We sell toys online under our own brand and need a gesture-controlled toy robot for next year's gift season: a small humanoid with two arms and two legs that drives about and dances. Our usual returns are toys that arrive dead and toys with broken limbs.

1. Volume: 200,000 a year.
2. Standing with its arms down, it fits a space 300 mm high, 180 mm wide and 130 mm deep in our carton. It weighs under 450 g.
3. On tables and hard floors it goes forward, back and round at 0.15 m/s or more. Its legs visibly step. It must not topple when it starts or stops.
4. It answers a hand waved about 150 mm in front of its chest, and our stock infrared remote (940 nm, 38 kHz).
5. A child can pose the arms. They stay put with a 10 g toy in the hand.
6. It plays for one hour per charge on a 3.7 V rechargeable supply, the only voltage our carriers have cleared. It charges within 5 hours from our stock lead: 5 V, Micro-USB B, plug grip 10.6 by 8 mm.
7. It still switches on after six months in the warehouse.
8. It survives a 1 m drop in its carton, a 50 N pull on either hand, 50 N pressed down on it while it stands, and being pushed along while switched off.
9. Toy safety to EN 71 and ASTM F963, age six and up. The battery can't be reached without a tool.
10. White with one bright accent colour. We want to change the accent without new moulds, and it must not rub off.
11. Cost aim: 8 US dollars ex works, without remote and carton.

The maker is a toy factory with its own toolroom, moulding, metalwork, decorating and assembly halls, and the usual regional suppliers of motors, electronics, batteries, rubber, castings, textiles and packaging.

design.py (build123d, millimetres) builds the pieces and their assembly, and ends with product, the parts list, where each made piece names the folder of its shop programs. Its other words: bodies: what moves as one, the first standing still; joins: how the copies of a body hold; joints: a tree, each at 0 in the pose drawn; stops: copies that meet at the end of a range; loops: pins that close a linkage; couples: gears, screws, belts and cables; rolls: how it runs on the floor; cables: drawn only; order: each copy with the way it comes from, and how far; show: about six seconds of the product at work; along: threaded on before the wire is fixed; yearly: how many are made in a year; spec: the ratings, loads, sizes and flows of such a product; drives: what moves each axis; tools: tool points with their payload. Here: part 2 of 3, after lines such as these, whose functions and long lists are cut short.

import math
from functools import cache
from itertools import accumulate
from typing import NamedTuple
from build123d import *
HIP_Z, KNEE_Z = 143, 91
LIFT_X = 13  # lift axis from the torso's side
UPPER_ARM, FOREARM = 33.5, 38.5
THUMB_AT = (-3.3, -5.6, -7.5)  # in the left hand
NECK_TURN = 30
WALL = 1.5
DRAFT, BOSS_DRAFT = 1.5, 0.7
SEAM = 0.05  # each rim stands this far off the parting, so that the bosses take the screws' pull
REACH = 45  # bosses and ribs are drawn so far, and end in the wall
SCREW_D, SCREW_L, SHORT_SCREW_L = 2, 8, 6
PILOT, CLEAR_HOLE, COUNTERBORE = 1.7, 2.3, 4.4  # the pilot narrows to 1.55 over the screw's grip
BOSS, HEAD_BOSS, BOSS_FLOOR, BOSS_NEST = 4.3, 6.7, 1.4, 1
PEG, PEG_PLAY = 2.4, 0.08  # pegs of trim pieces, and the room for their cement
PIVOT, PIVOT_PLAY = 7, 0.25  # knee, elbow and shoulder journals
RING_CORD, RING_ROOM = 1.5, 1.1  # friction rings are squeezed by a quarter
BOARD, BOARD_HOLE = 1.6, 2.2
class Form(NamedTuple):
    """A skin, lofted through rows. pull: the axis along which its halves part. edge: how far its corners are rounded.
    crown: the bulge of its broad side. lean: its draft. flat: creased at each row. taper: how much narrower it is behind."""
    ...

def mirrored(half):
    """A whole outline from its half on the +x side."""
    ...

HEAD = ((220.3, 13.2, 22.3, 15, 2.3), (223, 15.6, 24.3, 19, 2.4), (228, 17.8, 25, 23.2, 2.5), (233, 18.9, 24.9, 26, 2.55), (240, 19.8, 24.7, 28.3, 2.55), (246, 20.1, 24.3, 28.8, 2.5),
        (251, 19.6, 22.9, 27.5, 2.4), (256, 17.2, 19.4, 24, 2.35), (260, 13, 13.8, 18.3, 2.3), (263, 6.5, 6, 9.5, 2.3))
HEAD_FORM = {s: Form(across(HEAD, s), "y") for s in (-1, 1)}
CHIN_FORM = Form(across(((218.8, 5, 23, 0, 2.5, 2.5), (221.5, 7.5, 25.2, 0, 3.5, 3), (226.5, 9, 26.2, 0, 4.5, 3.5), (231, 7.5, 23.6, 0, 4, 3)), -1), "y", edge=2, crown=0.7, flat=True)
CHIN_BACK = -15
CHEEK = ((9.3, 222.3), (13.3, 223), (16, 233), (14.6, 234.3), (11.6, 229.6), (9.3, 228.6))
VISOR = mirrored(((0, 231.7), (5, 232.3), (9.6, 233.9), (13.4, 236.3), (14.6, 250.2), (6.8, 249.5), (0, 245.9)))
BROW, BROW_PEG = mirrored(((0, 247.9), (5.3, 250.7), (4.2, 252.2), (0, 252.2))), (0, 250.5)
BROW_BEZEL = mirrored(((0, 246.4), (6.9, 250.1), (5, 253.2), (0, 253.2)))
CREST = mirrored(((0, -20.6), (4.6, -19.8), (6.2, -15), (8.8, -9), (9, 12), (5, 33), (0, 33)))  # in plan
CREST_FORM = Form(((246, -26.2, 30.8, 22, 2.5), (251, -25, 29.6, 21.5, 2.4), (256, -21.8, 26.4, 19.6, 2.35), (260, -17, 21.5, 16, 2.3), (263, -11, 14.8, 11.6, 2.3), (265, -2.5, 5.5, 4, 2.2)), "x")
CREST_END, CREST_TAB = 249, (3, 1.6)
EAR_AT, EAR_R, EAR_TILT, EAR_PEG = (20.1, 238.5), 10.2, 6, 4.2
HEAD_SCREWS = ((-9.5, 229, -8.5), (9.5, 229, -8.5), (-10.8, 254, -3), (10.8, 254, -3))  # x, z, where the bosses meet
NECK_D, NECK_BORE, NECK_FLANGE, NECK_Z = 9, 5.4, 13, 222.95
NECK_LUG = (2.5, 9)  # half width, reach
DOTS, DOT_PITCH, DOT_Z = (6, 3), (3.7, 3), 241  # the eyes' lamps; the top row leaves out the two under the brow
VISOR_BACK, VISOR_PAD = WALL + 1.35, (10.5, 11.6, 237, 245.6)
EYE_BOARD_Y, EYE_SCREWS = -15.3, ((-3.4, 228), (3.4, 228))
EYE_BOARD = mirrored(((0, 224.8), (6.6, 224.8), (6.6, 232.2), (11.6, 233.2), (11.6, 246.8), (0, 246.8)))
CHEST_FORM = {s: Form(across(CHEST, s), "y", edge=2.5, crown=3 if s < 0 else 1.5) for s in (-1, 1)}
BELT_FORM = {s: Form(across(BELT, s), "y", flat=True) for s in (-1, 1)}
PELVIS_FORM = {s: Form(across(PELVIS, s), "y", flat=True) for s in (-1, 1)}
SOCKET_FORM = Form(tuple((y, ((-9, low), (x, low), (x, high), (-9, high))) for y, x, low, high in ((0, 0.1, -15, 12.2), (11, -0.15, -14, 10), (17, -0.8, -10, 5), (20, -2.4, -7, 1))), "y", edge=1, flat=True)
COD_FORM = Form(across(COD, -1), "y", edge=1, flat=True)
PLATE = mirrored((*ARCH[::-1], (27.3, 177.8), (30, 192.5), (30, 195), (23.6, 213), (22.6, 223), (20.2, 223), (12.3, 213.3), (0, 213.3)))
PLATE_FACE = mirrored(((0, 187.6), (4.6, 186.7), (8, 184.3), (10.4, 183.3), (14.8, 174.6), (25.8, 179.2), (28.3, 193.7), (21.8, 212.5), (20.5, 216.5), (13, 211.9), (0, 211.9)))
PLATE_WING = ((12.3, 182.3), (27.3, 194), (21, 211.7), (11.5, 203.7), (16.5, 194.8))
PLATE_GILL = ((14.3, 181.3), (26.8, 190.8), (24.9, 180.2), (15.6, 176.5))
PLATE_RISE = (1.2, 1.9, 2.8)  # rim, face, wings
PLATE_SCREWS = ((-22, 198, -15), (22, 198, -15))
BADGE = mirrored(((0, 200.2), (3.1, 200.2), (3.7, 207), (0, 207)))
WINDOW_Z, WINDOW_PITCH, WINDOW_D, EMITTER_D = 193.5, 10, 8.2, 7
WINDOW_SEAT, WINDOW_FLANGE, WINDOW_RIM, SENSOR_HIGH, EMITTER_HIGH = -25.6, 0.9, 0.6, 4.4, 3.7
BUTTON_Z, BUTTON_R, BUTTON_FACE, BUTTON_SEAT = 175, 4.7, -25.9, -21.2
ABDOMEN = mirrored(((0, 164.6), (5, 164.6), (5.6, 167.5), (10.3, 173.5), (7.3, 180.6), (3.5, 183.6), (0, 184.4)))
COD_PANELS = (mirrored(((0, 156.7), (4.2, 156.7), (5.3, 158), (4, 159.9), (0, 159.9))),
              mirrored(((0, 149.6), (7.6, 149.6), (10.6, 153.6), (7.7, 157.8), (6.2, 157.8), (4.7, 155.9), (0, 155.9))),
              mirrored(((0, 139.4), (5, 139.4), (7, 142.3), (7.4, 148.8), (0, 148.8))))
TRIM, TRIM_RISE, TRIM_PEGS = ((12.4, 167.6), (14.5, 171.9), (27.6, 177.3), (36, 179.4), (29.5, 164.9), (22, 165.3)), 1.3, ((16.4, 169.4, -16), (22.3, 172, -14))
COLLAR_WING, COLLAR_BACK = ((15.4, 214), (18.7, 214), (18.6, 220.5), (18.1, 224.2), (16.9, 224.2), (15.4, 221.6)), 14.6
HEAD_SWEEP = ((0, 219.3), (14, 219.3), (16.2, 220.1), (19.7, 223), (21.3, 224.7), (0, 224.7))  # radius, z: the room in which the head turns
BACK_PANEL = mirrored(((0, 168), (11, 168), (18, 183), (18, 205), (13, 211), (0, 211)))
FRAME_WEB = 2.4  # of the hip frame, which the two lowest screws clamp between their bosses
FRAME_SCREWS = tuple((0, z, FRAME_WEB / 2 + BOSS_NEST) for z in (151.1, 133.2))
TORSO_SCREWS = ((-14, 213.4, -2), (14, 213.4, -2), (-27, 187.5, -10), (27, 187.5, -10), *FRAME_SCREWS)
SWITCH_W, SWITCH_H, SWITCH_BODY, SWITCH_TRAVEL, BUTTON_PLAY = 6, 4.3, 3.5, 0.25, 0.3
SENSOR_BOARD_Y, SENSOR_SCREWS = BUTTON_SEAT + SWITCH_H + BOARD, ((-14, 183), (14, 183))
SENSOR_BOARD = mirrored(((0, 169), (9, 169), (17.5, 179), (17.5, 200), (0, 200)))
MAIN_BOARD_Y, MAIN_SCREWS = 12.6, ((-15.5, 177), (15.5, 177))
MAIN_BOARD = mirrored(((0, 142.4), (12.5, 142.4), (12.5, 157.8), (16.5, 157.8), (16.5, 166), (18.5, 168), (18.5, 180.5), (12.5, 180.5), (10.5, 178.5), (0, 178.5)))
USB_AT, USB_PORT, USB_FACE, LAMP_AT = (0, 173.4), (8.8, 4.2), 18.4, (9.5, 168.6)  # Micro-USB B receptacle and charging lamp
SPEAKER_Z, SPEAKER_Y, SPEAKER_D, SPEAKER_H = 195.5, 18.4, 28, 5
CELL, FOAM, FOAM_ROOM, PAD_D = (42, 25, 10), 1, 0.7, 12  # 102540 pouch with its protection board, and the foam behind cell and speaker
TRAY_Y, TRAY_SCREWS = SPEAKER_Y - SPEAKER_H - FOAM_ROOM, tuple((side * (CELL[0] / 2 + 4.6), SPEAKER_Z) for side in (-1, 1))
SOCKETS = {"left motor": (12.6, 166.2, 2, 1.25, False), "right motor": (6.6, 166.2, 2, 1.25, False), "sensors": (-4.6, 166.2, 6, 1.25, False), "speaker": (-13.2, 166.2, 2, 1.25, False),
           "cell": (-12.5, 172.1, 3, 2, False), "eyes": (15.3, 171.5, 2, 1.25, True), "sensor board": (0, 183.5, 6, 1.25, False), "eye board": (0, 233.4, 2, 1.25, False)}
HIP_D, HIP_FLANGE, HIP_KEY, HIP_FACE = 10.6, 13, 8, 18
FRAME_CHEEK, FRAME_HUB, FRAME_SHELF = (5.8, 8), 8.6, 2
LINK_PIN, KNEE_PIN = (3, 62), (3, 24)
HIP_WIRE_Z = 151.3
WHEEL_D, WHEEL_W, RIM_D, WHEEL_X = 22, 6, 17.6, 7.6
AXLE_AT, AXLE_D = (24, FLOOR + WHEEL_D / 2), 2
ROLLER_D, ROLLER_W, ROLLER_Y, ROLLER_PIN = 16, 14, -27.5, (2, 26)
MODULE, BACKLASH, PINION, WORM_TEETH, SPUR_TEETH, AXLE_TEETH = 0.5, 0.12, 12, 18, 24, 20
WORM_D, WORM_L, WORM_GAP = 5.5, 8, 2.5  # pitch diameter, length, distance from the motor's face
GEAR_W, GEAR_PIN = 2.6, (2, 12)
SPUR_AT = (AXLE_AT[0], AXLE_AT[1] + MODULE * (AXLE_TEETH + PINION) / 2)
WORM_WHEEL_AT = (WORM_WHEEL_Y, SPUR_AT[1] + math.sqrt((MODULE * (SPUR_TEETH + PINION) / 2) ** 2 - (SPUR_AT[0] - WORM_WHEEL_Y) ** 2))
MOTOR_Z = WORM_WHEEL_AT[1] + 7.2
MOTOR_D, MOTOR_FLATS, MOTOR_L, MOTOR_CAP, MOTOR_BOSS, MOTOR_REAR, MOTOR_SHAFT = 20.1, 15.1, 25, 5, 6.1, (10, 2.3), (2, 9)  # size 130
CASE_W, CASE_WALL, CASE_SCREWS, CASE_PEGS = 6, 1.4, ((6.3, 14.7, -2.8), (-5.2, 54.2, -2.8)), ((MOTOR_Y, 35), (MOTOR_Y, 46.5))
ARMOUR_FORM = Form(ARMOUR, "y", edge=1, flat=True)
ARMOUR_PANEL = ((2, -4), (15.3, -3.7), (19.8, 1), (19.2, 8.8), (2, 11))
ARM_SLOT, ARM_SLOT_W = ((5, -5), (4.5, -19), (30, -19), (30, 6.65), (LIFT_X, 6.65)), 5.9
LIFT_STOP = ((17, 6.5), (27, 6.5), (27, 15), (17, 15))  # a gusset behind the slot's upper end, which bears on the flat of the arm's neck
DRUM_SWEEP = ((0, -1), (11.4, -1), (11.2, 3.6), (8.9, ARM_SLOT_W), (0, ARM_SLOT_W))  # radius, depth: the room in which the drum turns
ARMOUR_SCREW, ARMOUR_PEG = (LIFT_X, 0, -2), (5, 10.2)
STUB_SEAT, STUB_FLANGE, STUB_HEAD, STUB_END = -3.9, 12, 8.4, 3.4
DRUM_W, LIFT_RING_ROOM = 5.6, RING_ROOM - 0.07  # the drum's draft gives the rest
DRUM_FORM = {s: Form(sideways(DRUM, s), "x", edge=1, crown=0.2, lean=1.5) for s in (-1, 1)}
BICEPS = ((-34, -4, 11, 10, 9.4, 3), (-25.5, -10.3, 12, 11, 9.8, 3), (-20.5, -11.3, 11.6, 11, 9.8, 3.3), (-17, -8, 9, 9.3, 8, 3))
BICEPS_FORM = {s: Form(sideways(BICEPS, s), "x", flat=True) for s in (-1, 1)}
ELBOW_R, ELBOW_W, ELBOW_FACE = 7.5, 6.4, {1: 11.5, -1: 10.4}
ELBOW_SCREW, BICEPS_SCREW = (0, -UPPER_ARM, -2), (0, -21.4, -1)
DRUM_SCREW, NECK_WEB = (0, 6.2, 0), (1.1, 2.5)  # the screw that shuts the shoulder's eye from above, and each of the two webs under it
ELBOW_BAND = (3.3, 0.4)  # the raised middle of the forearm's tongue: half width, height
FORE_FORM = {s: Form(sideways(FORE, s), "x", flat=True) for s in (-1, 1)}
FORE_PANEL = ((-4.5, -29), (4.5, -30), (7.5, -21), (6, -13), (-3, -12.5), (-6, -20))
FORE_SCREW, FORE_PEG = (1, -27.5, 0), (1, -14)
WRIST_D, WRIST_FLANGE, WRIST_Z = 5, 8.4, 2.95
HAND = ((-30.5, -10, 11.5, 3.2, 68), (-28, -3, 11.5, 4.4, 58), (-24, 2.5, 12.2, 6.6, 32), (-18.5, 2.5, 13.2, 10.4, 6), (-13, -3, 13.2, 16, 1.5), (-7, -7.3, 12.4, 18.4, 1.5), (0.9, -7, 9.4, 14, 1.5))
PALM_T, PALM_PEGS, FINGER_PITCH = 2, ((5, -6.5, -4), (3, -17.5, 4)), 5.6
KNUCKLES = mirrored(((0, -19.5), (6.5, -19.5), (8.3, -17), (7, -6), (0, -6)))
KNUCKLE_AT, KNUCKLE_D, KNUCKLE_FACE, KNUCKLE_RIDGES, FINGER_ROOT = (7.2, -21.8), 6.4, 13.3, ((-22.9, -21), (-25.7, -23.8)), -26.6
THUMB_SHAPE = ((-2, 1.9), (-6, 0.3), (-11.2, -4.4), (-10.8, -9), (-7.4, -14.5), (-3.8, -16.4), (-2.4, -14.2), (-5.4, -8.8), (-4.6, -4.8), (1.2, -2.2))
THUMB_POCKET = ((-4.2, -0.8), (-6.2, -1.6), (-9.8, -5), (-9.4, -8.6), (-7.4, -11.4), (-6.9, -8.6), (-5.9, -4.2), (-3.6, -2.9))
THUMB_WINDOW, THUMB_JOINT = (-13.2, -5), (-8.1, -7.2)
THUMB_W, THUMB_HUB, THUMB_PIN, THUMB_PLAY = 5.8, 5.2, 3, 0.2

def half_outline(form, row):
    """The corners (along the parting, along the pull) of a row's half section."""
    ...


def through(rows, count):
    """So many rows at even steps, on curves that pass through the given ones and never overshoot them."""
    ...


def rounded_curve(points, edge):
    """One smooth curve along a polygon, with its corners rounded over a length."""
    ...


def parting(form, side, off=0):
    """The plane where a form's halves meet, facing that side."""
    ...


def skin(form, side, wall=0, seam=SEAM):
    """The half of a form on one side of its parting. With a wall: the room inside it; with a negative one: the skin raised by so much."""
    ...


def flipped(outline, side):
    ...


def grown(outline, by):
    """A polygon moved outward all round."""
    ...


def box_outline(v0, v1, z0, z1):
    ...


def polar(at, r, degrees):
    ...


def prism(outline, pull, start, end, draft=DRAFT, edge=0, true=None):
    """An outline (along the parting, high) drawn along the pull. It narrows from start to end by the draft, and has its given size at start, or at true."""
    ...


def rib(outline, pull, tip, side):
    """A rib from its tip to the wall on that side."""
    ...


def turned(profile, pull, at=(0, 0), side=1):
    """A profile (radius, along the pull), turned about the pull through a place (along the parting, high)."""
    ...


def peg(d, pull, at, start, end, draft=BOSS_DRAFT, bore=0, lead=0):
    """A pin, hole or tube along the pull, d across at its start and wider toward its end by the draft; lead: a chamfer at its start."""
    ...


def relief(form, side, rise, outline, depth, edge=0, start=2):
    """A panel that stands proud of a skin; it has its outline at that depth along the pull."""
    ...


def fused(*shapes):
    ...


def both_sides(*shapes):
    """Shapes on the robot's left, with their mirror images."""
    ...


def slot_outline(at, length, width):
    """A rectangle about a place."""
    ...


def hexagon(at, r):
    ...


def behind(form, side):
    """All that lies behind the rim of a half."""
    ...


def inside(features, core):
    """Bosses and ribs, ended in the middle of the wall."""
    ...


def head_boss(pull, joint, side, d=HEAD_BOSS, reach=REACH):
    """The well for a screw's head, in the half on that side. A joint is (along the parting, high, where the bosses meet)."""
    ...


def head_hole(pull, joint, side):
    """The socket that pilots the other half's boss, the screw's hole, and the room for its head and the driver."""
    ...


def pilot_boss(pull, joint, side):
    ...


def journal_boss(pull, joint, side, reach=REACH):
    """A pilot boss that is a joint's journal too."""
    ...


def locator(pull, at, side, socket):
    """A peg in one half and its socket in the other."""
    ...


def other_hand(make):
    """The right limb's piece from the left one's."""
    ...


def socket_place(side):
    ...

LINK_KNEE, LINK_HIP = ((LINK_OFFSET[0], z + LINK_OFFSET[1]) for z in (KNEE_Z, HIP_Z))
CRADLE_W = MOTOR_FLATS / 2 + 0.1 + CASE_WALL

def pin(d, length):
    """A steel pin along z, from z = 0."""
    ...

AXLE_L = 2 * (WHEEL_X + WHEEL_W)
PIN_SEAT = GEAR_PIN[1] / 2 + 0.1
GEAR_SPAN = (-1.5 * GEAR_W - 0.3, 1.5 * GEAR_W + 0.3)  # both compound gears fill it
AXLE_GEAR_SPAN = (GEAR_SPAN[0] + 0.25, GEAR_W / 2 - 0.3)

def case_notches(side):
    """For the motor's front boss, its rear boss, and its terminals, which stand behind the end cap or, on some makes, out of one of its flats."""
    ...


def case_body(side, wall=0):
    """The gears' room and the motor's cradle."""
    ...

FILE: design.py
def case_half(side):
    with BuildPart() as case:
        add(case_body(side))
        add(case_body(side, CASE_WALL)[0] & prism(box_outline(-10, 40, 0, MOTOR_Z - CASE_WALL), "x", -side, side * CASE_W, 1, true=0), mode=Mode.SUBTRACT)
        for at in (WORM_WHEEL_AT, SPUR_AT, AXLE_AT):  # seats of the pins and the axle
            face = GEAR_SPAN[side > 0] + side * 0.15
            add(peg(4.4, "x", at, face, side * (CASE_W - 0.5)))
            add(peg(4.6, "x", at, side * (WHEEL_X - 0.3), side * (CASE_W - 0.5), 10))
            add(peg(AXLE_D + (0.15 if at == AXLE_AT else 0.05), "x", at, face, side * (WHEEL_X if at == AXLE_AT else PIN_SEAT), 0, lead=-0.3), mode=Mode.SUBTRACT)
        add([peg(3, "x", at, side * (CRADLE_W + 3), side * (CRADLE_W - 0.5), 0, lead=0.4) for at in CASE_PEGS])  # stand in the boot
        for joint in CASE_SCREWS:
            if side < 0:
                add(peg(HEAD_BOSS, "x", joint, joint[2] + BOSS_NEST, 0.3 - CASE_W, 0))
                add(head_hole("x", joint, side), mode=Mode.SUBTRACT)
            else:
                add(peg(BOSS, "x", joint, joint[2], CASE_W - CASE_WALL + 0.1, bore=PILOT, lead=0.25))
        if side > 0:  # the upper screw's lug
            y, z, _ = CASE_SCREWS[1]
            add(prism(box_outline(y - 2.6, y + 3.6, z - 2.6, z + 2.3), "x", CASE_W - CASE_WALL, CASE_W))
            add(prism(box_outline(y + 1.4, y + 3.6, z - 0.6, z + 0.6), "x", SEAM, CASE_W - 0.5, 0))
        add(case_body(side, CASE_WALL)[1], mode=Mode.SUBTRACT)
        add(case_notches(side), mode=Mode.SUBTRACT)
    return case.part


def make_gear_case():
    return case_half(1)


def make_gear_case_lid():
    return case_half(-1)


def gear_face(teeth):
    """Involute teeth of 20 degrees, one of them on +x."""
    pitch, angle = MODULE * teeth / 2, math.radians(20)
    base, root, tip = pitch * math.cos(angle), pitch - 1.25 * MODULE, pitch + MODULE
    involute = lambda r: math.tan(a := math.acos(min(base / r, 1))) - a
    half = lambda r: math.degrees((math.pi * MODULE - BACKLASH) / (4 * pitch) + involute(pitch) - involute(r))
    edges = []
    for k in range(teeth):
        at = lambda r, way, tooth=k: polar((0, 0), r, 360 * tooth / teeth + way * half(r))
        for way in (-1, 1):
            edges += [Edge.make_line(at(root, way), at(base, way)), Edge.make_three_point_arc(at(base, way), at((pitch + base + tip) / 3, way), at(tip, way))]
        edges += [Edge.make_line(at(tip, -1), at(tip, 1)), Edge.make_line(at(root, 1), at(root, -1, k + 1))]
    return Face(Wire(edges))


def gear(stages, bore):
    """Stages (teeth, from, to) along z on one bore; no teeth: a hub."""
    with BuildPart() as wheel:
        for teeth, start, end in stages:
            with BuildSketch(Plane.XY.offset(start)):
                add(gear_face(teeth)) if teeth else Circle(2.1)
            extrude(amount=end - start)
        add([peg(bore, "z", (0, 0), z, 0, 0, lead=-0.2) for z in (stages[0][1], stages[-1][2])], mode=Mode.SUBTRACT)
    return wheel.part


def make_worm_wheel():
    return gear(((0, GEAR_SPAN[0], -GEAR_W / 2), (WORM_TEETH, -GEAR_W / 2, GEAR_W / 2), (PINION, GEAR_W / 2, GEAR_SPAN[1])), GEAR_PIN[0] + 0.12)


def make_spur_gear():
    return gear(((PINION, GEAR_SPAN[0], GEAR_W / 2 + 0.3), (SPUR_TEETH, GEAR_W / 2 + 0.3, GEAR_SPAN[1])), GEAR_PIN[0] + 0.12)


def make_axle_gear():
    return gear(((AXLE_TEETH, *AXLE_GEAR_SPAN),), AXLE_D - 0.08)


def make_worm():
    """One start, right-handed; a gap lies on +x at z = 0."""
    lead, root, tip, flank = math.pi * MODULE, WORM_D / 2 - 1.25 * MODULE, WORM_D / 2 + MODULE, math.tan(math.radians(20))
    gap = lambda r: lead / 4 + BACKLASH / 4 + (r - WORM_D / 2) * flank
    with BuildPart() as groove:
        with BuildSketch(Plane.XZ):
            Polygon((root, -gap(root)), (tip + 0.1, -gap(tip + 0.1)), (tip + 0.1, gap(tip + 0.1)), (root, gap(root)), align=None)
        sweep(path=Edge.make_helix(lead, lead, WORM_D / 2), is_frenet=True)
    with BuildPart() as worm:
        Cylinder(tip, WORM_L, rotation=(0, 0, 37), align=(Align.CENTER, Align.CENTER, Align.MIN))
        for k in range(-1, 6):
            add(groove.part.moved(Pos(0, 0, k * lead)), mode=Mode.SUBTRACT)
        add(peg(MOTOR_SHAFT[0] - 0.05, "z", (0, 0), 0, WORM_L, 0, lead=-0.2), mode=Mode.SUBTRACT)
    return worm.part


def make_axle():
    """Knurled under the gear and both wheels; the knurls are drawn plain"""
    return pin(AXLE_D, AXLE_L)


def spool(outside, width, bore, web=1.5):
    """A wheel along z: hub, middle web and rim, drafted from its middle. outside: the rim's (radius, z) from the middle to one side."""
    rim = min(r for r, _ in outside) - 1.3
    half = [*outside, (rim + 0.05, width / 2), (rim - 0.08, web / 2), (bore / 2 + 1.45, web / 2), (bore / 2 + 1.3, width / 2), (bore / 2 + 0.25, width / 2), (bore / 2, width / 2 - 0.3)]
    with BuildPart() as wheel:
        with BuildSketch(Plane.XZ):
            Polygon(*half, *((r, -z) for r, z in half[::-1] if z), align=None)
        revolve(axis=Axis.Z)
    return wheel.part


TYRE_BEAD, TYRE_STRETCH = ((RIM_D / 2 + 0.5, 0.5), (RIM_D / 2, 1)), 0.25


def make_wheel():
    return spool((*TYRE_BEAD, (RIM_D / 2, WHEEL_W / 2 - 0.3), (RIM_D / 2 - 0.3, WHEEL_W / 2)), WHEEL_W, AXLE_D - 0.08)


def make_tyre():
    half = [*((r - TYRE_STRETCH, z) for r, z in TYRE_BEAD), (RIM_D / 2 - TYRE_STRETCH, WHEEL_W / 2 - 0.1), (WHEEL_D / 2 - 0.6, WHEEL_W / 2 - 0.1), (WHEEL_D / 2, WHEEL_W / 2 - 0.8)]
    with BuildPart() as tyre:
        with BuildSketch(Plane.XZ):
            Polygon(*half, *((r, -z) for r, z in half[::-1]), align=None)
        revolve(axis=Axis.Z)
    return tyre.part


def make_roller():
    return spool(((ROLLER_D / 2, 0), (ROLLER_D / 2 - 0.1, ROLLER_W / 2 - 0.5), (ROLLER_D / 2 - 0.5, ROLLER_W / 2)), ROLLER_W, ROLLER_PIN[0] + 0.2)


def make_motor():
    down = Align.CENTER, Align.CENTER, Align.MAX
    with BuildPart() as motor:
        for less, top, length in ((0, 0, MOTOR_L - MOTOR_CAP), (1, MOTOR_CAP - MOTOR_L, MOTOR_CAP)):  # can and end cap
            with BuildSketch(Plane.XY.offset(top)):
                Circle((MOTOR_D - less) / 2)
                Rectangle(MOTOR_D + 1, MOTOR_FLATS - less, mode=Mode.INTERSECT)
            extrude(amount=-length)
        fillet(motor.faces().sort_by(Axis.Z)[-1].edges(), 0.9)
        Cylinder(MOTOR_BOSS / 2, 1.6, align=(Align.CENTER, Align.CENTER, Align.MIN))
        Cylinder(MOTOR_SHAFT[0] / 2 + 0.02, 5.2, mode=Mode.SUBTRACT)
        with Locations((0, 0, -MOTOR_L)):
            Cylinder(MOTOR_REAR[0] / 2, MOTOR_REAR[1], align=down)  # rear bearing
        with Locations(*[(s * MOTOR_TABS, 0, -MOTOR_L) for s in (-1, 1)]):
            Box(0.4, 2, 3, align=down)  # terminals
    return motor.part


MOTOR_TABS = 0.33 * MOTOR_D


def make_motor_shaft():
    """Its knurl is drawn plain"""
    with BuildPart() as shaft:
        with Locations((0, 0, -2.5)):
            Cylinder(MOTOR_SHAFT[0] / 2, MOTOR_SHAFT[1] + 2.5, align=(Align.CENTER, Align.CENTER, Align.MIN))
        chamfer(shaft.edges().group_by(Axis.Z)[-1], 0.2)
    return shaft.part


# ================================================================ torso
FRONT = CHEST_FORM[-1]
COLLAR_Z = HEAD[0][0] - 0.05
WINDOWS = ((-WINDOW_PITCH, EMITTER_D), (0, WINDOW_D), (WINDOW_PITCH, EMITTER_D))
SENSOR_FACE = SENSOR_BOARD_Y - BOARD


@cache
def torso_body(side, wall=0):
    """Chest, belt, pelvis and shoulder sockets; side -1 is the front."""
    forms = [CHEST_FORM[side], BELT_FORM[side], PELVIS_FORM[side]] + [COD_FORM] * (side < 0)
    return fused(*(skin(form, side, wall) for form in forms), *both_sides(skin(SOCKET_FORM, side, wall).moved(socket_place(1))))


@cache
def torso_core(side):
    return torso_body(side, WALL / 2) + behind(FRONT, side)


def torso_notches(side):
    """Bores for neck, shoulders, hips and wires, and the windows in the half."""
    r, ring = (PIVOT + PIVOT_PLAY) / 2, PIVOT / 2 + RING_ROOM
    shoulder = turned(((0, STUB_SEAT - 0.5), (r, STUB_SEAT - 0.5), (r, -1.9), (ring, -1.9), (ring, 1), (0, 1)), "x").moved(socket_place(1))
    cuts = [peg(NECK_BORE, "z", (0, 0), 215, NECK_Z + 3, 0), *both_sides(shoulder, *(peg(d, "x", (0, z), 15, 19, 0) for d, z in ((HIP_D + PIVOT_PLAY, HIP_Z), (2.8, HIP_WIRE_Z))))]
    if side < 0:
        return cuts + [prism(slot_outline((0, WINDOW_Z), 31.4, 11.8), "y", -20, -31, edge=5, true=-27), prism(hexagon((0, BUTTON_Z), BUTTON_R + 0.22), "y", -20, -28, 1, true=-25)]
    cuts += both_sides(prism(slot_outline((15.6, LINK_HIP[1]), 7.2, LINK_PIN[0] + 0.1), "y", -1, LINK_HIP[0] + LINK_PIN[0] / 2 + 0.05, 0.6, true=LINK_HIP[0]))
    cuts += [prism(slot_outline((0, SOCKETS["sensors"][1]), 30, 2.4), "y", MAIN_BOARD_Y, MAIN_BOARD_Y + 1.7)]  # room for the sockets' pins
    cuts += [prism(slot_outline((0, SPEAKER_Z + z), 2 * math.sqrt(11.5 ** 2 - z * z), 1.5), "y", 17, 26, 1, true=22) for z in (-9.6, -6.4, -3.2, 0, 3.2, 6.4, 9.6)]  # speaker slots
    return cuts + [prism(slot_outline(USB_AT, *USB_PORT), "y", 15, USB_FACE, 1), peg(1.6, "y", LAMP_AT, 23, 15, 1)]


def collar_wing():
    """The collar stands up on each side of the nape."""
    return prism(COLLAR_WING, "y", SEAM, COLLAR_BACK, 1, true=COLLAR_BACK)


def usb_recess(less=0):
    """Room for the charging plug's grip"""
    return prism(slot_outline(USB_AT, 11.4 + less, 8.4 + less), "y", 26, USB_FACE - less / 2, 2, true=USB_FACE)


def torso_half(side):
    heads = TORSO_SCREWS if side > 0 else PLATE_SCREWS
    with BuildPart() as torso:
        add(torso_body(side))
        neck = ((0, 218), (10, 218), (9.6, COLLAR_Z - 0.3), (NECK_D / 2, COLLAR_Z), (NECK_D / 2, NECK_Z - 0.05), (NECK_FLANGE / 2 - 0.4, NECK_Z + 0.05), (NECK_FLANGE / 2, NECK_Z + 0.4),
                (NECK_FLANGE / 2, NECK_Z + WALL - 0.15), (NECK_BORE / 2, NECK_Z + WALL), (0, NECK_Z + WALL))
        add(turned(neck, "z").split(parting(FRONT, side, SEAM)))
        if side < 0:
            add(relief(FRONT, side, 0.9, ABDOMEN, 24, start=17))
            add([relief(COD_FORM, side, rise, outline, 20, start=12) for rise, outline in zip((1.1, 0.6, 0.7), COD_PANELS)])
        else:
            add(both_sides(collar_wing() - turned(HEAD_SWEEP, "z")))
            add(relief(CHEST_FORM[side], side, 0.7, BACK_PANEL, 21, start=12))
            tip, reach = NECK_LUG
            foot = tip + (reach - NECK_D / 2) * math.tan(math.radians(NECK_TURN))
            lug = prism(mirrored(((0, reach), (tip, reach), (foot, NECK_D / 2), (foot, 3.4), (0, 3.4))), "z", NECK_Z, NECK_Z + WALL, 0)
            add(lug & prism(box_outline(-8, 8, NECK_Z + 0.2, NECK_Z + WALL - 0.25), "y", 3, reach + 1, 1, true=reach))  # stops the head, flat against its ribs
        add(torso_body(side, WALL), mode=Mode.SUBTRACT)
        bosses = [head_boss("y", joint, side) for joint in heads]
        bearing = rib(box_outline(STUB_SEAT, -0.2, -6, 6), "y", side * SEAM, side)
        if side < 0:
            bosses += [pilot_boss("y", joint, side) for joint in (*TORSO_SCREWS, *((*at, SENSOR_FACE) for at in SENSOR_SCREWS))]
            bosses += [peg(PILOT + 0.4, "y", FRAME_SCREWS[0], -14, -REACH, 0)]  # the floor of the longest pilot hole
            bosses += both_sides(*(rib(box_outline(1.6, FRAME_CHEEK[0] - 0.6, z - 0.6, z + 0.6), "y", -FRAME_WEB / 2, side) for _, z, _ in FRAME_SCREWS))  # the hip frame lies on them
            bosses += [rib(hexagon((0, BUTTON_Z), BUTTON_R + 1.8), "y", BUTTON_SEAT - BUTTON_PLAY, side)]  # the button's guide; its play keeps the switch from being held down
            bosses += both_sides(*(peg(PEG + 2.2, "y", at, at[2], -REACH) for at in TRIM_PEGS))
        else:
            bosses += [pilot_boss("y", (*at, y), side) for y, places in ((MAIN_BOARD_Y, MAIN_SCREWS), (TRAY_Y, TRAY_SCREWS)) for at in places]
            r = SPEAKER_D / 2
            bosses += [turned(((r + 0.3, SPEAKER_Y - 2), (r + 0.1, SPEAKER_Y), (r - 1.3, SPEAKER_Y), (r - 1.5, 30), (r + 1.5, 30), (r + 1.3, SPEAKER_Y - 2)), "y", (0, SPEAKER_Z))]
            bosses += both_sides(rib(box_outline(10.6, 11.8, 143.4, 146), "y", MAIN_BOARD_Y, side))  # the main board rests on them
            bosses += both_sides(rib(box_outline(13, 18, LINK_HIP[1] - 3.4, LINK_HIP[1] + 3.4), "y", LINK_HIP[0] - 2.6, side))  # back the link pin up
            bosses += [prism(slot_outline(USB_AT, 13.8, 10.8), "y", USB_FACE - 1.2, 26, -1)]
        add(inside(bosses + both_sides(bearing.moved(socket_place(1))), torso_core(side)))
        add(torso_notches(side), mode=Mode.SUBTRACT)
        add([head_hole("y", joint, side) for joint in heads], mode=Mode.SUBTRACT)
        add(usb_recess() if side > 0 else both_sides(*(peg(PEG + PEG_PLAY, "y", at, at[2] + 1, -30) for at in TRIM_PEGS)), mode=Mode.SUBTRACT)
    return torso.part


def make_torso_front():
    return torso_half(-1)


def make_torso_rear():
    return torso_half(1)


def badge_body(play=0):
    return relief(FRONT, -1, 3, grown(BADGE, play), 27, start=20) + relief(FRONT, -1, 1.05 + play, grown(BADGE, 0.9 + play), 27, start=20)


def make_badge():
    """Its flange is trapped under the chest plate."""
    with BuildPart() as badge:
        add(badge_body())
        add(skin(FRONT, -1, -SEAM), mode=Mode.SUBTRACT)
    return badge.part


def plate_holes():
    return [peg(d + 0.15, "y", (x, WINDOW_Z), -32, WINDOW_SEAT + 1, 1) for x, d in WINDOWS]


def make_chest_plate():
    rim, face, wings = PLATE_RISE
    with BuildPart() as plate:
        add(relief(FRONT, -1, rim, PLATE, 19, start=5))
        add(relief(FRONT, -1, face, PLATE_FACE, 22, start=8))
        add([relief(FRONT, -1, rise, flipped(outline, side), 25, start=12) for rise, outline in ((wings, PLATE_WING), (wings - 0.4, PLATE_GILL)) for side in (-1, 1)])
        add(relief(FRONT, -1, 2.5, grown(BADGE, 1.4), 27, start=19))  # the badge's frame
        add(peg(WINDOW_D + 2.4, "y", (0, WINDOW_Z), -30, -27, 12, lead=0.3))  # the sensor's bezel
        add(skin(FRONT, -1, -SEAM), mode=Mode.SUBTRACT)
        seats = [prism(slot_outline((0, WINDOW_Z), 31, 11.4), "y", WINDOW_SEAT, -31, -1, edge=5)] + [pilot_boss("y", (x, z, y - BOSS_FLOOR), -1) for x, z, y in PLATE_SCREWS]
        add(inside(seats, skin(FRONT, -1, -rim / 2)))
        add([*plate_holes(), badge_body(0.08)], mode=Mode.SUBTRACT)
    return plate.part


def window(d, high):
    """A flanged cap that passes infrared light; its flange's front face lies on z = 0."""
    r = d / 2
    with BuildPart() as cap:
        with BuildSketch(Plane.XZ):
            with BuildLine():
                Polyline((0, high - 1.1), (r - 1.15, high - 1.4), (r - 1.05, -WINDOW_FLANGE), (r + WINDOW_RIM, -WINDOW_FLANGE), (r + WINDOW_RIM, 0), (r, 0), (r - 0.06, high - 0.5))
                TangentArc((0, high), (r - 0.06, high - 0.5), tangent=(1, 0))
                Line((0, high), (0, high - 1.1))
            make_face()
        revolve(axis=Axis.Z)
    return cap.part


def make_sensor_window():
    return window(WINDOW_D, SENSOR_HIGH)


def make_emitter_window():
    return window(EMITTER_D, EMITTER_HIGH)


BAFFLE_PEGS = ((-5, WINDOW_Z + 4.3), (5, WINDOW_Z - 4.3))


def receiver_room(more=0):
    """For the receiver's soldered leads."""
    return peg(WINDOW_D + 1 + 2 * more, "y", (0, WINDOW_Z), SENSOR_FACE - 1 - more, SENSOR_FACE + 1, 1)


def make_sensor_baffle():
    """Three tubes that keep the emitters' light from the receiver, and press the windows home.
    The middle one goes on round its window's flange to the chest plate, and the outer ones shade theirs"""
    top, middle = WINDOW_SEAT + WINDOW_FLANGE, (0, WINDOW_Z)
    with BuildPart() as baffle:
        add(prism(slot_outline(middle, 30.6, 13), "y", SENSOR_FACE, SENSOR_FACE - 1.2, edge=5))
        add([peg(d + 2.2, "y", (x, WINDOW_Z), top, SENSOR_FACE - 1, 1) for x, d in WINDOWS if x])
        add(peg(WINDOW_D + 2 * WINDOW_RIM + 2, "y", middle, WINDOW_SEAT + 0.02, SENSOR_FACE - 1, BOSS_DRAFT))
        add([peg(1.6, "y", at, SENSOR_BOARD_Y, SENSOR_FACE - 0.5, 0, lead=0.25) for at in BAFFLE_PEGS])
        add([peg(d - (2 if x else 0.2), "y", (x, WINDOW_Z), top, SENSOR_FACE, 1) for x, d in WINDOWS], mode=Mode.SUBTRACT)
        add(peg(WINDOW_D + 2 * WINDOW_RIM + 0.15, "y", middle, top, WINDOW_SEAT - 1, 1), mode=Mode.SUBTRACT)
        add(receiver_room(), mode=Mode.SUBTRACT)
    return baffle.part

def make_power_button():
    at = (0, BUTTON_Z)
    with BuildPart() as button:
        add(prism(hexagon(at, BUTTON_R), "y", BUTTON_SEAT, BUTTON_FACE, 1, true=-25))
        chamfer(button.faces().sort_by(Axis.Y)[0].edges(), 0.5)
        add(both_sides(prism(box_outline(3.5, BUTTON_R + 1.6, BUTTON_Z - 1.6, BUTTON_Z + 1.6), "y", BUTTON_SEAT, BUTTON_SEAT + 1.3)))  # ears behind the shell
        add(turned(((1.2, BUTTON_SEAT), (3, BUTTON_SEAT), (2.9, BUTTON_FACE + WALL), (1.3, BUTTON_FACE + WALL)), "y", at), mode=Mode.SUBTRACT)
    return button.part


@cache
def make_left_waist_trim():
    with BuildPart() as trim:
        add(relief(FRONT, -1, TRIM_RISE, TRIM, 18, start=0.5))
        add([skin(form, -1, -SEAM) for form in (FRONT, BELT_FORM[-1])], mode=Mode.SUBTRACT)
        add(inside([peg(PEG, "y", at, at[2], -30, lead=0.3) for at in TRIM_PEGS], skin(FRONT, -1, -TRIM_RISE / 2)))
    return trim.part


def make_right_waist_trim():
    return other_hand(make_left_waist_trim)


def make_cell_tray():
    """Clamps the speaker into the back through a foam pad, and cradles the cell"""
    at, floor = (0, SPEAKER_Z), TRAY_Y - WALL
    with BuildPart() as tray:
        add(prism(slot_outline(at, CELL[0] + 3, CELL[1] + 3), "y", TRAY_Y, floor - 5, 1, true=floor - 5))
        add(prism(slot_outline(at, 2 * TRAY_SCREWS[1][0] + 5.4, 6), "y", TRAY_Y, floor, edge=2))
        add(prism(slot_outline(at, CELL[0] + 0.4, CELL[1] + 0.4), "y", floor, floor - 6, -1), mode=Mode.SUBTRACT)
        add(prism(slot_outline((0, SPEAKER_Z - CELL[1] / 2 - 1), 12, 4), "y", floor, floor - 6, -1), mode=Mode.SUBTRACT)  # the cell's leads
        add([peg(CLEAR_HOLE, "y", place, TRAY_Y, floor, 1) for place in TRAY_SCREWS], mode=Mode.SUBTRACT)
    return tray.part


# ================================================================ boards
def bare_board(outline, holes):
    """Seen from the front, as it lies in the robot: x across, y up from the floor."""
    with BuildPart() as board:
        with BuildSketch() as board_face:
            Polygon(*(corner for corner in outline if corner[0]), align=None)
            fillet(board_face.vertices(), 1)
            for d, places in holes:
                with Locations(*places):
                    Circle(d / 2, mode=Mode.SUBTRACT)
        extrude(amount=BOARD)
    return board.part


MAIN_HOLES = ((BOARD_HOLE, MAIN_SCREWS), (HEAD_BOSS + 1, [FRAME_SCREWS[0][:2]]))
SENSOR_HOLES = ((BOARD_HOLE, SENSOR_SCREWS), (1.7, BAFFLE_PEGS))
EYE_HOLES = ((BOARD_HOLE, EYE_SCREWS),)


def make_main_board():
    return bare_board(MAIN_BOARD, MAIN_HOLES)


def make_sensor_board():
    return bare_board(SENSOR_BOARD, SENSOR_HOLES)


def make_eye_board():
    return bare_board(EYE_BOARD, EYE_HOLES)


# ================================================================ head
FACE = HEAD_FORM[-1]
EAR_PLACE = Pos(EAR_AT[0], 0, EAR_AT[1]) * Rot(0, EAR_TILT, 0)
EAR_DISH = {-1: math.tan(math.radians(6)), 1: math.tan(math.radians(DRAFT))}  # the rear seat is flat enough to slide out from under the ear
EYE_FACE = EYE_BOARD_Y - BOARD
DOT_COLUMNS = {x: [DOT_Z + (k - (DOTS[1] - 1) / 2) * DOT_PITCH[1] for k in range(DOTS[1] - (abs(x) < DOT_PITCH[0]))] for i in range(DOTS[0]) for x in [(i - (DOTS[0] - 1) / 2) * DOT_PITCH[0]]}


@cache
def head_core(side):
    return skin(HEAD_FORM[side], side, WALL / 2) + behind(FACE, side)


def head_notches(side):
    """For the neck, the ears' pegs and the crests' tabs; in the face also the visor's opening and the throat behind the chin."""
    cuts = [peg(NECK_D + PIVOT_PLAY, "z", (0, 0), 217, 223, 0), *both_sides(peg(EAR_PEG + PEG_PLAY, "x", (0, 0), -3.5, 1, 0).moved(EAR_PLACE)),
            prism(box_outline(-CREST_TAB[0] - 0.1, CREST_TAB[0] + 0.1, 260, 266), "y", -side, side * (CREST_TAB[1] + 0.1), 0)]
    if side < 0:
        cuts += [prism(VISOR, "y", -8, -30, 1, edge=0.8, true=-21), prism(box_outline(-7.5, 7.5, 215, HEAD[0][0] + 0.03), "y", 1, CHIN_BACK, 0.6, true=CHIN_BACK)]
    return cuts


def head_half(side):
    form, seat = HEAD_FORM[side], EAR_R - 1
    with BuildPart() as head:
        add(skin(form, side))
        add(both_sides(turned(((0, -3), (seat, -3), (seat, -seat * EAR_DISH[side]), (0, 0)), "x").moved(EAR_PLACE).split(parting(form, side, SEAM))))
        if side < 0:
            add(skin(CHIN_FORM, side))
            add([relief(form, side, 0.5, flipped(CHEEK, s), 19, start=8) for s in (-1, 1)] + [relief(form, side, 0.7, BROW_BEZEL, 23, start=15)])
        add(skin(form, side, WALL), mode=Mode.SUBTRACT)
        if side < 0:
            bosses = [pilot_boss("y", joint, side) for joint in (*HEAD_SCREWS, *((*at, EYE_FACE) for at in EYE_SCREWS))]
        else:
            stop = NECK_LUG[1] * math.sin(math.radians(NECK_TURN)) + NECK_LUG[0] * math.cos(math.radians(NECK_TURN)) + 0.05
            bosses = [head_boss("y", joint, side) for joint in HEAD_SCREWS] + both_sides(rib(box_outline(stop, stop + 2.4, 221, HEAD_SCREWS[0][1]), "y", 3.5, side))
        add(inside(bosses, head_core(side)))
        add(head_notches(side), mode=Mode.SUBTRACT)
        add([head_hole("y", joint, side) for joint in HEAD_SCREWS] if side > 0 else peg(PEG + PEG_PLAY, "y", BROW_PEG, -19, -27, 0), mode=Mode.SUBTRACT)
    return head.part


def make_head_front():
    return head_half(-1)


def make_head_rear():
    return head_half(1)


def make_visor():
    with BuildPart() as visor:
        add(skin(FACE, -1, 0.3) & prism(grown(VISOR, -0.1), "y", -13.7, -30, 1, edge=0.8, true=-21))
        add(skin(FACE, -1, WALL + 0.05) & prism(grown(VISOR, 0.7), "y", -13.5, -30, 1, true=-21))  # its flange
        add(skin(FACE, -1, VISOR_BACK), mode=Mode.SUBTRACT)
        add(inside(both_sides(rib(box_outline(*VISOR_PAD), "y", EYE_FACE - SEAM, -1)), skin(FACE, -1, WALL + 0.5)))  # the eye board presses on them
    return visor.part


def make_brow():
    with BuildPart() as brow:
        add(relief(FACE, -1, 1.8, BROW, 24, edge=0.5, start=15))
        add(skin(FACE, -1, -0.7 - SEAM), mode=Mode.SUBTRACT)
        add(inside([peg(PEG, "y", BROW_PEG, -20.9, -28, 0, lead=0.3)], skin(FACE, -1, -1.3)))
    return brow.part


def scalp(rise):
    return [skin(HEAD_FORM[side], side, -rise, 0) for side in (-1, 1)]


@cache
def whole_crest():
    with BuildPart() as crest:
        add(both_sides(skin(CREST_FORM, 1, 0, 0)))
        add(prism(CREST, "z", CREST_END, 268, 2, edge=2.5, true=260), mode=Mode.INTERSECT)
        for half in scalp(3 * SEAM):
            add(half, mode=Mode.SUBTRACT)
        add(prism(slot_outline((0, 0), 2 * CREST_TAB[0], 2 * CREST_TAB[1]), "z", 263.6, 261.6))  # its tab in the head's seam
    return crest.part


def crest_half(side):
    """The crest parts with the head, so that the head can be opened"""
    with BuildPart() as crest:
        add(whole_crest())
        split(bisect_by=Plane((0, side * SEAM, 261.6), z_dir=(0, side, -math.tan(math.radians(BOSS_DRAFT)))))
    return crest.part


def make_crest_front():
    return crest_half(-1)


def make_crest_rear():
    return crest_half(1)


def ear_relief(deep=0):
    """The ear's back is flat behind the head's seam."""
    return prism(box_outline(-deep, 40, -40, 40), "x", -2, SEAM + deep, 0)


def make_ear():
    """Along +x from the tip of its seat."""
    outside = ((EAR_R, SEAM - EAR_R * EAR_DISH[-1]), (EAR_R - 0.1, 1.1), (9.2, 1.4), (6.9, 1.6), (6.5, 2.1), (3.9, 2.8), (3.4, 3.3), (2.3, 3.4), (2.2, 4.2), (1.4, 4.8), (0, 4.9))
    hollow = ((0, 3.2), (0.9, 3.2), (1, -3.2), (EAR_PEG / 2 - 0.3, -3.2), (EAR_PEG / 2, -2.9), (EAR_PEG / 2, SEAM - EAR_PEG / 2 * EAR_DISH[-1]))
    with BuildPart() as ear:
        add(turned((*outside, *hollow), "x"))
        add(ear_relief() - peg(EAR_PEG, "x", (0, 0), -3, 1, 0), mode=Mode.SUBTRACT)
        add([prism(box_outline(-0.5, 0.5, 7.6, 11), "x", 3, 1, 5).rotate(Axis.X, 45 + 90 * k) for k in range(4)], mode=Mode.SUBTRACT)
    return ear.part


# ================================================================ shoulders
STUB_HEX = PIVOT / 2


def make_shoulder_stub():
    """Turns all round in the torso's socket and is keyed in the armour; along +x"""
    inner = STUB_SEAT - 0.2
    with BuildPart() as stub:
        with BuildSketch(Plane.YZ.offset(inner)):
            Circle(STUB_FLANGE / 2)
        extrude(amount=-WALL)
        add(peg(PIVOT, "x", (0, 0), inner, 0.3, 0))
        add(prism(hexagon((0, 0), STUB_HEX - 0.02), "x", 0.3, 2.2, 0))
        add(peg(STUB_HEAD, "x", (0, 0), STUB_END, 2.2, 0, lead=0.4))
        add(stub_bore(), mode=Mode.SUBTRACT)
    return stub.part


def stub_bore(length=5):
    return peg(3.2, "x", (0, 0), 2.1, STUB_SEAT - length, 1)


@cache
def armour_core(side):
    return skin(ARMOUR_FORM, side, WALL / 2) + behind(ARMOUR_FORM, side)


def armour_notches(side):
    """The slot in which the arm lifts, and the seat of the stub's hexagon."""
    return [prism(ARM_SLOT, "y", -side * 2, side * ARM_SLOT_W, 1, true=0), prism(hexagon((0, 0), STUB_HEX + 0.05), "x", -0.5, 3, 0)]


def armour_half(side):
    with BuildPart() as armour:
        add(skin(ARMOUR_FORM, side))
        add(relief(ARMOUR_FORM, side, 0.6, ARMOUR_PANEL, 13, start=9))
        add(skin(ARMOUR_FORM, side, WALL), mode=Mode.SUBTRACT)
        add(armour_notches(side), mode=Mode.SUBTRACT)
        bosses = [*locator("y", ARMOUR_PEG, side, side > 0), rib(LIFT_STOP, "y", side * SEAM, side).cut(armour_notches(side)[0], turned(DRUM_SWEEP, "y", ARMOUR_SCREW, side))]
        if side > 0:
            bosses += [head_boss("y", ARMOUR_SCREW, side, PIVOT - 0.2) + peg(PIVOT + 3, "y", ARMOUR_SCREW, DRUM_W + LIFT_RING_ROOM, REACH)]  # with the friction ring's seat
        else:
            pads = [rib(box_outline(LIFT_X - 0.6, LIFT_X + 0.6, z0, z1), "y", -DRUM_W - SEAM, side) for z0, z1 in ((2.5, 6), (-6, -2.5))]
            bosses += [journal_boss("y", ARMOUR_SCREW, side).fuse(*pads)]
        add(inside(bosses, armour_core(side)))
        if side > 0:
            add(head_hole("y", ARMOUR_SCREW, side), mode=Mode.SUBTRACT)
    return armour.part


@cache
def make_left_armour_front():
    return armour_half(-1)


@cache
def make_left_armour_rear():
    return armour_half(1)


def make_right_armour_front():
    return other_hand(make_left_armour_front)


def make_right_armour_rear():
    return other_hand(make_left_armour_rear)


# ================================================================ upper arms
@cache
def upper_body(side, wall=0):
    """Drum, biceps and the elbow's disc; side 1 is the outer half."""
    e = ELBOW_FACE[side] - wall
    disc = ((0, 5), (ELBOW_R - wall, 5), (ELBOW_R - 0.15 - wall, e - 0.8), (ELBOW_R - 0.9 - wall, e), (4.2, e), (3.7, e - 0.5), (0, e - 0.5))
    return fused(skin(DRUM_FORM[side], side, wall), skin(BICEPS_FORM[side], side, wall), turned(disc, "x", ELBOW_SCREW, side))


@cache
def upper_core(side):
    return upper_body(side, WALL / 2) + behind(DRUM_FORM[side], side)


def upper_notches(side):
    """The mouth for the forearm's tongue, and the eye at the shoulder."""
    return [prism(box_outline(-14, ELBOW_R + 0.4, -UPPER_ARM - 12, -UPPER_ARM + ELBOW_R + 0.2), "x", -side * 2, side * (ELBOW_W + 0.1), 0.7, true=side * ELBOW_W),
            peg(PIVOT + PIVOT_PLAY, "y", (0, 0), -DRUM_W - 1, DRUM_W + 1, 0)]


def drum_well(d, floor, draft=BOSS_DRAFT):
    """The room for the drum screw's head, which is open to the top; or the boss round it."""
    y, z, _ = DRUM_SCREW
    return prism(box_outline(y - d / 2, y + d / 2, z - d / 2, z + 6), "x", floor, -15, -draft, edge=0.42 * d)


def upper_half(side):
    with BuildPart() as arm:
        add(upper_body(side))
        add(upper_body(side, WALL), mode=Mode.SUBTRACT)
        ceiling = rib(box_outline(-14, 14, ELBOW_R + 0.35 - UPPER_ARM, ELBOW_R + 1.4 - UPPER_ARM), "x", side * SEAM, side)  # shuts the mouth
        webs = [rib(box_outline(*(s * y for y in NECK_WEB), BICEPS_SCREW[1], -4.2), "x", side * 0.1, side) for s in (-1, 1)]  # stiffen the neck under the drum
        add(inside([pilot_boss("x", DRUM_SCREW, side) if side > 0 else drum_well(COUNTERBORE + 1.9, -2 * SEAM)], upper_core(side)))
        add(upper_notches(side), mode=Mode.SUBTRACT)
        add(inside([(pilot_boss if side > 0 else head_boss)("x", BICEPS_SCREW, side), ceiling, *webs], upper_core(side)))
        reach = ELBOW_FACE[side] - 1.2
        if side > 0:
            add(journal_boss("x", ELBOW_SCREW, side, reach))
        else:
            add([head_boss("x", ELBOW_SCREW, side, PIVOT - 0.2, reach), peg(PIVOT + 2.6, "x", ELBOW_SCREW, -ELBOW_W - RING_ROOM, -reach)])  # with the friction ring's seat
            add([head_hole("x", joint, side) for joint in (BICEPS_SCREW, ELBOW_SCREW)], mode=Mode.SUBTRACT)
            add([drum_well(COUNTERBORE - 0.2, -BOSS_FLOOR), peg(CLEAR_HOLE, "x", DRUM_SCREW, 1, -2, 0)], mode=Mode.SUBTRACT)
    return arm.part


@cache
def make_left_upper_arm_outer():
    return upper_half(1)


@cache
def make_left_upper_arm_inner():
    return upper_half(-1)


def make_right_upper_arm_outer():
    return other_hand(make_left_upper_arm_outer)


def make_right_upper_arm_inner():
    return other_hand(make_left_upper_arm_inner)


# ================================================================ forearms
HEEL = ((0, -13), (11.6, -13), (11.6, -3), (10.8, BICEPS[0][0] + UPPER_ARM - 0.05), (0, BICEPS[0][0] + UPPER_ARM - 0.05))  # meets the biceps when the arm is straight


@cache
def fore_body(side, wall=0):
    start, end = -side * 0.5 if wall else side * SEAM, side * (ELBOW_W - wall)
    neck = box_outline(2.2 - ELBOW_R + wall, 3, -13, -3)
    return fused(skin(FORE_FORM[side], side, wall), peg(2 * (ELBOW_R - 0.35 - ELBOW_BAND[1] - wall), "x", (0, 0), end, start, 1), prism(grown(HEEL, -wall), "x", start, end, 1, true=0), prism(neck, "x", start, end, 1))


@cache
def fore_core(side):
    return fore_body(side, WALL / 2) + behind(FORE_FORM[side], side)


def wrist_eye():
    return peg(WRIST_D + PIVOT_PLAY, "z", (0, 0), -FOREARM - 1, -FOREARM + 3, 0)


def fore_half(side):
    with BuildPart() as arm:
        add(fore_body(side))
        add(peg(2 * (ELBOW_R - 0.3), "x", (0, 0), side * ELBOW_BAND[0], side * SEAM, 1))
        if side > 0:
            add(relief(FORE_FORM[side], side, 0.6, FORE_PANEL, 12, start=8))
        add(fore_body(side, WALL), mode=Mode.SUBTRACT)
        add(inside([(pilot_boss if side > 0 else head_boss)("x", FORE_SCREW, side), *locator("x", FORE_PEG, side, side > 0)], fore_core(side)))
        add([wrist_eye(), peg(PIVOT + PIVOT_PLAY, "x", (0, 0), side * 3, side * 8, 0)], mode=Mode.SUBTRACT)
        if side < 0:
            add(head_hole("x", FORE_SCREW, side), mode=Mode.SUBTRACT)
    return arm.part


@cache
def make_left_forearm_outer():
    return fore_half(1)


@cache
def make_left_forearm_inner():
    return fore_half(-1)


def make_right_forearm_outer():
    return other_hand(make_left_forearm_outer)


def make_right_forearm_inner():
    return other_hand(make_left_forearm_inner)


# ================================================================ hands
HAND_ROWS = through(HAND, 31)
THUMB_Y = tuple(THUMB_AT[1] + way * (THUMB_W / 2 + THUMB_PLAY) for way in (-1, 1))
THUMB_RING_Y = THUMB_W / 2 + THUMB_PLAY - RING_ROOM  # the floor of the friction ring's seat


def curl(rows, wall=0, back=-1.2):
    """A loft along the hand's rim. Each row gives a section that stands on the rim, toward the back of the hand; back: where it starts from the rim, negative if behind it."""
    wires = []
    for z, x, half, depth, turn in rows:
        up, cut = Vector(math.cos(math.radians(turn)), 0, -math.sin(math.radians(turn))), min(4, abs(depth) * 0.45) * (1 - wall / 5)
        corners = half_outline(Form((), "x"), (z, wall - half, half - wall, abs(depth) - wall, *[cut] * 4))
        points = [Vector(x, v, z) + up * math.copysign(1, depth) * u for v, u in ((corners[0][0], back), *corners[1:-1], (corners[-1][0], back))]
        wires.append(Wire([rounded_curve(points, 2), Edge.make_line(points[-1], points[0])]))
    return Solid.make_loft(wires)


@cache
def palm_side(off=0):
    """All that lies on the palm's side of the hand's rim."""
    rim = [(x - off, z + off * math.tan(math.radians(turn)) / 2) for z, x, _, _, turn in HAND_ROWS]
    rim = [(rim[0][0] - 5, rim[0][1] - 1.5), *rim, (rim[-1][0], 4)]
    with BuildPart() as space:
        with BuildSketch(Plane.XZ):
            with BuildLine():
                Spline(*rim)
                Polyline(rim[-1], (rim[-1][0], 40), (-50, 40), (-50, -70), (rim[0][0], -70), rim[0])
            make_face()
        extrude(amount=40, both=True)
    return space.part


def wrist_end():
    """What is cut from the hand's and the palm's end; it has its draft both ways from the post."""
    return prism(((-20, -0.35), (0, 0.05), (20, -0.35), (20, 6), (-20, 6)), "y", -20, 20, 0).moved(Pos(0, 0, 0.15))


@cache
def hand_room(wall):
    return curl(HAND_ROWS[5:], wall, -2) & prism(box_outline(-16, 16, -27.6 + wall, -wall), "x", -12, 20, 1, true=0)


def thumb_seats(start, end, draft):
    """Two ribs with a half-round seat each, beside the thumb's hub."""
    x, _, z = THUMB_AT
    seat = peg(THUMB_PIN + PIVOT_PLAY, "y", (x, z), THUMB_Y[0] - 3, THUMB_Y[1] + 3, 0)
    outline = ((0, -3.2), (1.3, -3.2), (1.3, 2), (0.9, 3.2), (0, 3.2))  # its corner gives way to the wrist's wall
    return [prism([(y + way * v, z + up) for v, up in outline], "x", start, end, draft) - seat for y, way in zip(THUMB_Y, (-1, 1))]


def knuckle_disc(side):
    r, face = KNUCKLE_D / 2, KNUCKLE_FACE
    return turned(((0, 7), (r + 0.1, 7), (r, face - 0.4), (r - 0.4, face), (1.5, face), (1.1, face - 0.5), (0, face - 0.5)), "y", KNUCKLE_AT, side)


def finger_grooves(root):
    return Compound([prism(box_outline(y - 0.45, y + 0.45, -38, root), "x", 20, -20, 0) for y in (-FINGER_PITCH, 0, FINGER_PITCH)])


@cache
def make_left_hand():
    with BuildPart() as hand:
        add(curl(HAND_ROWS))
        add(curl(HAND_ROWS[8:], -0.5, 3) & prism(KNUCKLES, "x", 6, 18, true=12))  # the plate on its back
        for low, high in KNUCKLE_RIDGES:
            add(curl(HAND_ROWS[4:], -0.5, 2) & prism(box_outline(-10, 10, low, high), "x", 5, 18, true=11))
        add([knuckle_disc(side) for side in (-1, 1)])
        add(finger_grooves(FINGER_ROOT) - curl([(-31, -11.5, *HAND_ROWS[0][2:]), *HAND_ROWS[:18]], 0.5, -3), mode=Mode.SUBTRACT)
        add([palm_side(), wrist_end(), hand_room(WALL)], mode=Mode.SUBTRACT)
        add(inside([*thumb_seats(THUMB_AT[0], 20, -BOSS_DRAFT), *(peg(PEG + 2.2, "x", at, at[2], 20, bore=PEG + 0.2) for at in PALM_PEGS)], hand_room(WALL / 2)))
        r = WRIST_D / 2
        add(turned(((0, -0.8), (r, -0.8), (r, WRIST_Z), (WRIST_FLANGE / 2 - 0.3, WRIST_Z), (WRIST_FLANGE / 2, WRIST_Z + 0.3), (WRIST_FLANGE / 2, WRIST_Z + WALL), (0, WRIST_Z + WALL)), "z"))  # the wrist's post
    return hand.part


def thumb_window():
    return prism(box_outline(*THUMB_Y, *THUMB_WINDOW), "x", -14, 0, 1, true=-5)


@cache
def make_left_palm():
    rows = [(z, x, half - 0.1, -PALM_T, turn) for z, x, half, _, turn in HAND_ROWS]
    with BuildPart() as palm:
        add(curl(rows))
        add(palm_side(SEAM), mode=Mode.INTERSECT)
        add(finger_grooves(-21) & palm_side(0.3) - curl([(-31, -11.5, *rows[0][2:]), *rows[:18]], 0.45, -3), mode=Mode.SUBTRACT)
        pegs = [*thumb_seats(THUMB_AT[0] - SEAM, -14, -BOSS_DRAFT), *(peg(PEG, "x", at, at[2] + 3.5, -14, lead=0.3) for at in PALM_PEGS)]
        add([solid for feature in pegs for solid in (feature - palm_side(0.7)).solids()])
        add([wrist_end(), thumb_window()], mode=Mode.SUBTRACT)
    return palm.part


def make_right_hand():
    return other_hand(make_left_hand)


def make_right_palm():
    return other_hand(make_left_palm)


def make_thumb():
    """The same piece serves both hands."""
    with BuildPart() as thumb:
        for side in (-1, 1):
            add(prism(THUMB_SHAPE, "y", 0, side * THUMB_W / 2, 2, edge=1.2))
            add(prism(THUMB_POCKET, "y", side * 3.2, side * 1.9, 3, edge=0.6), mode=Mode.SUBTRACT)
            add(peg(4, "y", THUMB_JOINT, side * (THUMB_W / 2 + 0.05), side * 1.5, 2, bore=1.6))
            add(peg(THUMB_HUB, "y", (0, 0), side * (THUMB_W / 2 + THUMB_PLAY - SEAM), 0, 2))
        add(peg(THUMB_PIN + 2 * RING_CORD + 0.6, "y", (0, 0), THUMB_RING_Y, THUMB_W, 2), mode=Mode.SUBTRACT)
        add([peg(THUMB_PIN, "y", (0, 0), side * (THUMB_W / 2 + 1.6), 0, 0, lead=0.2) for side in (-1, 1)])
    return thumb.part


# ================================================================ bought parts
def make_screw(length):
    """Pan-head tapping screw."""
    with BuildPart() as screw:
        add(turned(((0, -length), (0.2, -length), (SCREW_D / 2, 1.6 - length), (SCREW_D / 2, 0), (1.9, 0), (1.9, 0.96), (1.3, 1.66), (0, 1.66)), "z"))
        with BuildSketch(Plane.XY.offset(1.66)):
            for turn in (0, 90):
                Rectangle(2, 0.5, rotation=turn)
        extrude(amount=-0.9, mode=Mode.SUBTRACT)
    return screw.part


def make_ring(bore):
    with BuildPart() as ring:
        Torus((bore + RING_CORD) / 2, RING_CORD / 2)
    return ring.part


WASHER_T = 0.8


def make_washer():
    with BuildPart() as washer:
        add(turned(box_outline(1.35, 4, 0, WASHER_T), "z"))
    return washer.part


def make_speaker():
    """Its gasket's face lies on z = 0."""
    r = SPEAKER_D / 2
    with BuildPart() as speaker:
        add(turned(((0, -SPEAKER_H), (6.75, -SPEAKER_H), (6.75, -3.1), (11.4, -3.1), (11.7, -1.1), (r, -1.1), (r, 0), (r - 2, 0), (r - 2, -0.4), (9.2, -0.4), (4.9, -1.7), (2.5, -0.8), (0, -0.5)), "z"))
        with Locations((0, 8.9, -3.1)):
            Box(5.1, 3.6, 0.6, align=(Align.CENTER, Align.CENTER, Align.MAX))  # terminals
    return speaker.part


def make_cell():
    with BuildPart() as cell:
        Box(*CELL, align=(Align.CENTER, Align.CENTER, Align.MIN))
        fillet(cell.edges().filter_by(Axis.X), 1.5)
    return cell.part


def make_foam_tape():
    with BuildPart() as tape:
        Box(CELL[0] - 7, CELL[1] - 7, FOAM, align=(Align.CENTER, Align.CENTER, Align.MIN))
    return tape.part


def make_speaker_pad():
    with BuildPart() as pad:
        Cylinder(PAD_D / 2, FOAM, align=(Align.CENTER, Align.CENTER, Align.MIN))
    return pad.part


PLUNGER_D, PLUNGER_H = 3.5, 1.6


def make_switch():
    with BuildPart() as switch:
        Box(SWITCH_W, SWITCH_W, SWITCH_BODY, align=(Align.CENTER, Align.CENTER, Align.MIN))
        with GridLocations(SWITCH_W + 1, 4.5, 2, 2):
            Box(2, 0.7, 0.3, align=(Align.CENTER, Align.CENTER, Align.MIN))
        add(peg(PLUNGER_D + 0.1, "z", (0, 0), SWITCH_H - PLUNGER_H - SWITCH_TRAVEL, SWITCH_H, 0), mode=Mode.SUBTRACT)
    return switch.part
